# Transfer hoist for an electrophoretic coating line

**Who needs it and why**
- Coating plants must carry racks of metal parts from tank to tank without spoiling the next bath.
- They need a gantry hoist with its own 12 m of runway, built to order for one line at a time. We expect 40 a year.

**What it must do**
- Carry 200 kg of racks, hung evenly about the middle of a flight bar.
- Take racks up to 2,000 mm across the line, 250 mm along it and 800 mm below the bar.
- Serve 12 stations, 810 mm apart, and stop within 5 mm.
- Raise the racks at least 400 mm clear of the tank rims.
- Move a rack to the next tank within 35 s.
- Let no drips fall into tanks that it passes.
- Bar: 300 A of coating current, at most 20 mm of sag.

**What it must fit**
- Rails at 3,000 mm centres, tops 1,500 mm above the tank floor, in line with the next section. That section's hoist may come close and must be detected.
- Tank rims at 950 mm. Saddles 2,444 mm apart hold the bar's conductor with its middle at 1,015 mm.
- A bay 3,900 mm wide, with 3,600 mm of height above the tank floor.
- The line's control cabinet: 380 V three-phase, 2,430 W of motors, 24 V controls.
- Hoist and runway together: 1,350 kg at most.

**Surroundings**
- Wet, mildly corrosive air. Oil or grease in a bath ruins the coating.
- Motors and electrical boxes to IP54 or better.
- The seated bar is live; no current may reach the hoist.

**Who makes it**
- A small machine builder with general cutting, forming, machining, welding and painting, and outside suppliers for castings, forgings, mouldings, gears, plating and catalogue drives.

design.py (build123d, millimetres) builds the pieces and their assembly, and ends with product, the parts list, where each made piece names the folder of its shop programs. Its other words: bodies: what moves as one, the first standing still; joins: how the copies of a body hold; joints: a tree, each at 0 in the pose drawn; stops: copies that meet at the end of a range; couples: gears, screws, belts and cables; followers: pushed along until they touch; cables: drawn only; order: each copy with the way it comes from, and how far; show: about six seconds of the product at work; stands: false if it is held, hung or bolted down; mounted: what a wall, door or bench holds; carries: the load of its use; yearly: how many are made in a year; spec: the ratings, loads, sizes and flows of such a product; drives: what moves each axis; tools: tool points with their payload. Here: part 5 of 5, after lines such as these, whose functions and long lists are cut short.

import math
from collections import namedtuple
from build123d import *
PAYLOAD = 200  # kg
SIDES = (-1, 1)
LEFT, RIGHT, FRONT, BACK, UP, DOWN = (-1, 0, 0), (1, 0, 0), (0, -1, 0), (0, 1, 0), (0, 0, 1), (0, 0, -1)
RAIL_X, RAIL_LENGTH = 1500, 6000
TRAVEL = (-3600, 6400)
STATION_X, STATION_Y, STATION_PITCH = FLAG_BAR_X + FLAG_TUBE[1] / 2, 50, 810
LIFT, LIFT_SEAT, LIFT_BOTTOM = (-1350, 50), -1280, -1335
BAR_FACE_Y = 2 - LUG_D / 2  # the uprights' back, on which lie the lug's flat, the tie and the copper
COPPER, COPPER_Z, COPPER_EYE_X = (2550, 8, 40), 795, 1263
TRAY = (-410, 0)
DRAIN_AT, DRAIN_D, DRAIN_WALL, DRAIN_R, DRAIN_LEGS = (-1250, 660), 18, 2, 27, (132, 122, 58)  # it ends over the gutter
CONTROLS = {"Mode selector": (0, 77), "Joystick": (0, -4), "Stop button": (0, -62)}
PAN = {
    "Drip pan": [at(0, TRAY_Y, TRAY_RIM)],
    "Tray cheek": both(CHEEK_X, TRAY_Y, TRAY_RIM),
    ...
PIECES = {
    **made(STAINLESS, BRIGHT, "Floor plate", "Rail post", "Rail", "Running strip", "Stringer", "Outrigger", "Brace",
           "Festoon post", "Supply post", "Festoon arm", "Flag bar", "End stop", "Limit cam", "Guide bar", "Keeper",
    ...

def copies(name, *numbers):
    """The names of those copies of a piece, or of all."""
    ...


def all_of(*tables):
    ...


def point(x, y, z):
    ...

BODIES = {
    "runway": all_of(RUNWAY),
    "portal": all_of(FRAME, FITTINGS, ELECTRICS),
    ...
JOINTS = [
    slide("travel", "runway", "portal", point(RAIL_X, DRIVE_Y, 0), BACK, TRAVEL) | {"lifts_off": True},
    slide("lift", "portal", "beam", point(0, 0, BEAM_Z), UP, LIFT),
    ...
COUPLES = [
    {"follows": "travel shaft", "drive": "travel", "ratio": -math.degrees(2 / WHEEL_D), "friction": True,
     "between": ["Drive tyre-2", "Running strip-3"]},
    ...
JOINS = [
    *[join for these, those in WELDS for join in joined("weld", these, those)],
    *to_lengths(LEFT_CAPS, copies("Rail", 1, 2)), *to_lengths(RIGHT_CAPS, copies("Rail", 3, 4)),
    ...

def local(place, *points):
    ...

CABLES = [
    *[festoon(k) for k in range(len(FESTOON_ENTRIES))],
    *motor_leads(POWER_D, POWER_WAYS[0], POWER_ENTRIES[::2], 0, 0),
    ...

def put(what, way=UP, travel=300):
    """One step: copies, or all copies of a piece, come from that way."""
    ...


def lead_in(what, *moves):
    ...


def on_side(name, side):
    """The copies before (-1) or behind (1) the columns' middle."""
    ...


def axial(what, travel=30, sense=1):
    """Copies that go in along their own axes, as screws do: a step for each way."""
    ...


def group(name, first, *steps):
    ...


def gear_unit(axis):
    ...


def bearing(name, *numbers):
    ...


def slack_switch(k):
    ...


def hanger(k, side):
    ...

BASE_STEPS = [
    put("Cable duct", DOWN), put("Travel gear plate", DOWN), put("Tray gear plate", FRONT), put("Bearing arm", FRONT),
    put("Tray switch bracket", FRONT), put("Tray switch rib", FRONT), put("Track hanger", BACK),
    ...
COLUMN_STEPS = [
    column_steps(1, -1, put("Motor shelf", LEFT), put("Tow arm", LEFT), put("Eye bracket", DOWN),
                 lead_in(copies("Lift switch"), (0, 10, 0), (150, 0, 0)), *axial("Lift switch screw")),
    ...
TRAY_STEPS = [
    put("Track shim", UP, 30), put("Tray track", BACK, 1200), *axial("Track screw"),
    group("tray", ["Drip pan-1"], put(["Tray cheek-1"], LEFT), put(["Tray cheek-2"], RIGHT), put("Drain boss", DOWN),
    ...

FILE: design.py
LIFT_STEPS = [
    group("lift shaft", ["Lift shaft-1"], put("Spool key", UP, 20), put(["Spool-1"], LEFT, 400), put(["Spool-2"], RIGHT),
          *axial("Spool set screw"), put(bearing("Lift bearing", 1), LEFT), put("Lift coupling", LEFT),
          put(["Lift key-2"], LEFT), put("Lift stub", LEFT), *axial("Lift set screw"),
          put(bearing("Lift bearing", 2), RIGHT), *axial("Lift bearing screw"), put(["Lift key-1"], UP, 20),
          *axial("Anchor bar"), *axial("Anchor screw"), {"put": copies("Strap coil"), "in_place": "wound"}),
    group("top beam", ["Top beam-1"], lead_in(["@lift shaft"], (0, 0, 10), (0, -30, 0), (0, 0, 200)),
          *axial("Lift bearing bolt"), *slack_switch(1), *slack_switch(2), *axial("Slack bracket screw", 150),
          *axial(["Small grommet-3"], 15)),
    put(["@top beam"]), put("Head shim"), *axial("Corner bolt"),
    *[lead_in(on_side("Corner nut", s), (0, -30 * s, 0), (0, 0, 200)) for s in SIDES],
    put("Gearbox shim", LEFT), put(gear_unit("Lift"), LEFT), *axial("Lift gear bolt"),
    *[lead_in(on_side("Lift gear nut", s), (0, 0, 15), (0, 600 * s, 0)) for s in SIDES],
    {"put": copies("Strap end"), "in_place": "threaded"}, *axial("Strap pin", 100), *axial("Shoe screw"),
    *axial("Clamp bar"), *axial("Clamp bolt", 60), *axial("Clamp nut"),
    put("Beam cover"), put("Head cap"), *axial("Cover screw"),
    *hanger(1, -1), *hanger(2, 1), put(copies("Hanger plate", 3, 4), FRONT), *axial("Hanger bolt", 105),
    *[lead_in(on_side("Hanger nut", s), (0, 0, -25), (0, 1000 * s, 0)) for s in SIDES],
]
GUARD_STEPS = [
    group("guard rail", ["Guard hoop-1"], put("Guard baluster", DOWN), put("Guard post", DOWN), put("Knee rail", DOWN),
          put("Guard foot", DOWN)),
    put(["@guard rail"]), *axial("Guard bolt"), *axial("Guard nut"),
]
ELECTRIC_STEPS = [
    *axial("Grommet"), *axial("Shelf grommet"), *axial(copies("Small grommet", 1, 2)),
    *axial("Enclosure", 100), *axial("Enclosure screw", 120), *axial("Enclosure nut", 120),
    *axial("Earth stud", 120), *axial("Earth lock washer", 120), *axial("Earth nut", 120),
    *axial(all_of(("Junction grommet", "Signal grommet", "Control grommet", "Blind grommet")), 120),
    put("Entry grommet", DOWN, 30), put("Control entry grommet", DOWN, 30),
    *axial("Terminal strip", 120), *axial("Terminal screw", 120),
    *axial("Sensor board", 120), *axial("Board screw", 120),
    group("control door", ["Control door-1"], *axial(all_of(CONTROLS), 50), *axial("Control nut", 50)),
    put(["@control door"], RIGHT), *axial("Junction door", 100), *axial("Door screw"),
    put(all_of(("Lamp base", "Green lamp", "Red lamp", "Lamp cap"))), *axial("Lamp nut"),
    *axial(all_of(("Limit switch", "Limit lever"))), *axial("Limit screw", 40), put("Tow trolley", LEFT, 100),
]
ORDER = [
    # the runway, on site
    {"put": copies("Floor plate")}, put("Rail post"), put("Outrigger", LEFT), put("Brace", BACK, 100),
    put(copies("Stringer", 1, 3), UP, 400), put(copies("Stringer", 2, 4), UP, 400), put("Gutter bracket"), put("Post cap"),
    *[put(copies(name, k, k + 2), UP, 400) for name in ("Rail", "Running strip") for k in (1, 2)],
    put("Festoon post"), put("Supply post"), put("Festoon arm"),
    put(["Festoon track-1"], RIGHT), put(["Festoon track-2"], RIGHT),
    put(copies("Flag bar", 1, 3), RIGHT, 100), put(copies("Flag bar", 2, 4), RIGHT, 100),
    put("Home vane", RIGHT, 100), put("Station plate", RIGHT, 100), put("Station flag", RIGHT, 100),
    put("Station strap", LEFT, 100), *axial("Station screw", 50),
    group("gutter", ["Gutter-1"], put(["Gutter-2"], BACK), *axial("Gutter end"), *axial("Gutter outlet")),
    lead_in(["@gutter"], (0, 0, 70), (300, 0, 0)),
    # the hoist is built at the works, and rolled on from the rails' open end
    group("hoist", ["Deck-1"], *BASE_STEPS, *GUARD_STEPS, *COLUMN_STEPS, *TRAY_STEPS, *LIFT_STEPS, *ELECTRIC_STEPS),
    put(["@hoist"], FRONT, 5400),
    put("End stop"), put("Limit cam", UP, 100), *axial("Rail buffer"), *axial("Rail buffer nut"),
    put("Cable trolley", BACK, 2 * RAIL_LENGTH), put("End clamp", BACK, 200), *axial("End clamp screw", 50),
    *axial("Supply connector"), *axial("Connector screw"),
    *axial("Runway earth stud", 60), *axial("Runway lock washer"), *axial("Runway earth nut"),
    *[group(f"upright {k}", [f"Bar upright-{k}"], put([f"Bar lug-{k}"], BACK)) for k in (1, 2)],
    group("flight bar", ["Bar spine-1"], put("Flight bar", FRONT), *axial("Spine bolt", 60), *axial("Spine nut"),
          put(["@upright 1"], FRONT), put(["@upright 2"], FRONT), *axial("Saddle disc"), *axial("Bar bolt", 70),
          *axial("Bar nut"), put("Bar tie", BACK), *axial("Tie clamp"), *axial("Tie bolt", 70), *axial("Tie nut")),
    lead_in(["@flight bar"], (0, 0, 60), (0, -400, 0)),
]

product = {
    "name": "Electrophoretic coating line gantry hoist",
    "yearly": 40,
    "pieces": PIECES,
    "bodies": BODIES,
    "joins": JOINS,
    "joints": JOINTS,
    "couples": COUPLES,
    "followers": [
        {"joint": "lift limit", "between": ["Limit lever-1", "Striker pad-1"], "toward": 1},
        {"joint": "travel limit", "between": ["Limit lever-2", "Limit cam-1", "Limit cam-2"], "toward": 1},
    ],
    "stops": [
        {"joint": "travel", "at": TRAVEL[0], "between": ["Left nose-1", "Rail buffer-1"]},
        {"joint": "travel", "at": TRAVEL[1], "between": ["Right nose-2", "Rail buffer-2"]},
        {"joint": "lift", "at": LIFT[0], "between": ["Stop shoe-1", "Lift buffer-1"]},
        {"joint": "lift", "at": LIFT[1], "between": ["Stop shoe-2", "Lift buffer-2"]},
        {"joint": "tray", "at": TRAY[0], "between": ["Tray cheek-1", "Tray buffer-1"]},
        {"joint": "tray", "at": TRAY[1], "between": ["Tray cheek-1", "Tray buffer-2"]},
    ],
    # Forces: motor torque x ratio x the worm's efficiency, over the radius of wheel, full spool and pinion.
    # The lift is rated by its gearbox's 230 N m, less than its motor gives; the inverter limits the peak.
    # On wet rails (friction 0.2) the driven wheels pass 600 N empty and 750 N loaded. So the travel inverter ramps at
    # 0.4 m/s2, which asks 450 N, and the travel brake is a light one: it stops the hoist in 100 mm, with 550 N.
    "drives": [
        {"joint": "travel", "by": ["Travel motor stator-1", "Travel motor rotor-1"],
         "rated": 1500, "peak": 2250, "speed": 380, "brake": True},
        {"joint": "lift", "by": ["Lift motor stator-1", "Lift motor rotor-1"],
         "rated": 4500, "peak": 6700, "speed": 170, "brake": True},
        {"joint": "tray", "by": ["Tray motor stator-1", "Tray motor rotor-1"],
         "rated": 690, "peak": 1000, "speed": 175, "brake": True},
    ],
    "tools": [{"on": "Flight bar-1", "at": point(0, BAR_FACE_Y + COPPER[1], COPPER_Z), "payload_kg": PAYLOAD}],
    "carries": [{"on": ["Flight bar-1", "Bar spine-1"], "newtons": round(9.81 * PAYLOAD)}],  # the racks hook over both
    # Supply: inverters, safety relay and PLC stand in the line's floor cabinet; all cables end at the supply connector.
    #   380 V 3~ 3.7 A, lift inverter    festoon cable 1, terminals, lead in the left column: lift motor
    #   380 V 3~ 2.0 A, travel inverter  festoon cable 2, terminals, lead in the deck: travel motor
    #   380 V 3~ 0.7 A, tray inverter    festoon cable 3, terminals, lead in the deck: tray motor
    #   Each motor cable is a screened 7G1.5: three phases, earth, and a pair for the brake (own contactor, 0.3 A).
    #   24 V DC 0.1 A, each inverter     festoon cable 5 (eight screened pairs), terminals, a lead of its own: each encoder
    #   The cabinet holds the main switch, a 10 A breaker before each inverter, and the lift's braking resistor.
    #   Earth: a core of each cable, to each motor and, by leads of their own, to both boxes, both doors and the runway.
    #   24 V DC 2 A, cabinet supply      festoon cable 4 (30 x 0.25), terminals: sensor board (fuse 1 A), safety chain,
    #                                    and by the link cable the control box: selector, joystick, stop button, tower lamp
    #   Board inputs, to the PLC: lift bottom, middle, top; four station switches; home; tray in, tray out;
    #   station occupied (set to 0.25 m, and read with the lift up); next hoist.
    #   The PLC runs the tray only with the lift at the top, travels with a load only with the tray out, lowers only with
    #   the tray in, and lowers a load only into a free station. It counts stations from the home vane, sets the encoder
    #   anew at each, and homes after a power loss.
    #   Safety chain, wired past board and PLC: stop button, lift overtravel, both slack-strap switches and travel limit,
    #   two opening contacts each, in both channels of the safety relay: torque off at all inverters, all brakes applied.
    #   The lift then stops in 11 mm, 12 short of its buffers; the slack-strap switches are also its lower final limit.
    #   A hold-to-run key on the cabinet bridges the limits, not the stop button, to creep off them.
    "cables": CABLES,
    "order": ORDER,
    "show": [
        {"move": {"tray": -400}, "seconds": 0.8},
        {"move": {"travel": -2 * STATION_PITCH}, "seconds": 1.5},
        {"move": {"tray": 0}, "seconds": 0.7},
        {"move": {"lift": LIFT_SEAT}, "seconds": 1.4},
        {"move": {"lift": 0}, "seconds": 1.4},
        {"move": {"travel": 0}, "seconds": 1.4},
    ],
    "stands": False,
    "mounted": copies("Floor plate"),
    "spec": {"grams": 1040000, "volts": 380, "watts": 2430,
             "flows": [{"of": "water", "bar": 0, "bore": 12,  # the tray's drips, out of its spout into the gutter
                        "in": local(PAN["Drain pipe"][0], (0, 0, -2))[0],
                        "out": local(PAN["Drain pipe"][0], (-DRAIN_LEGS[1], 0, 2 - DRAIN_LEGS[0] - DRAIN_LEGS[2]))[0]}]},
}
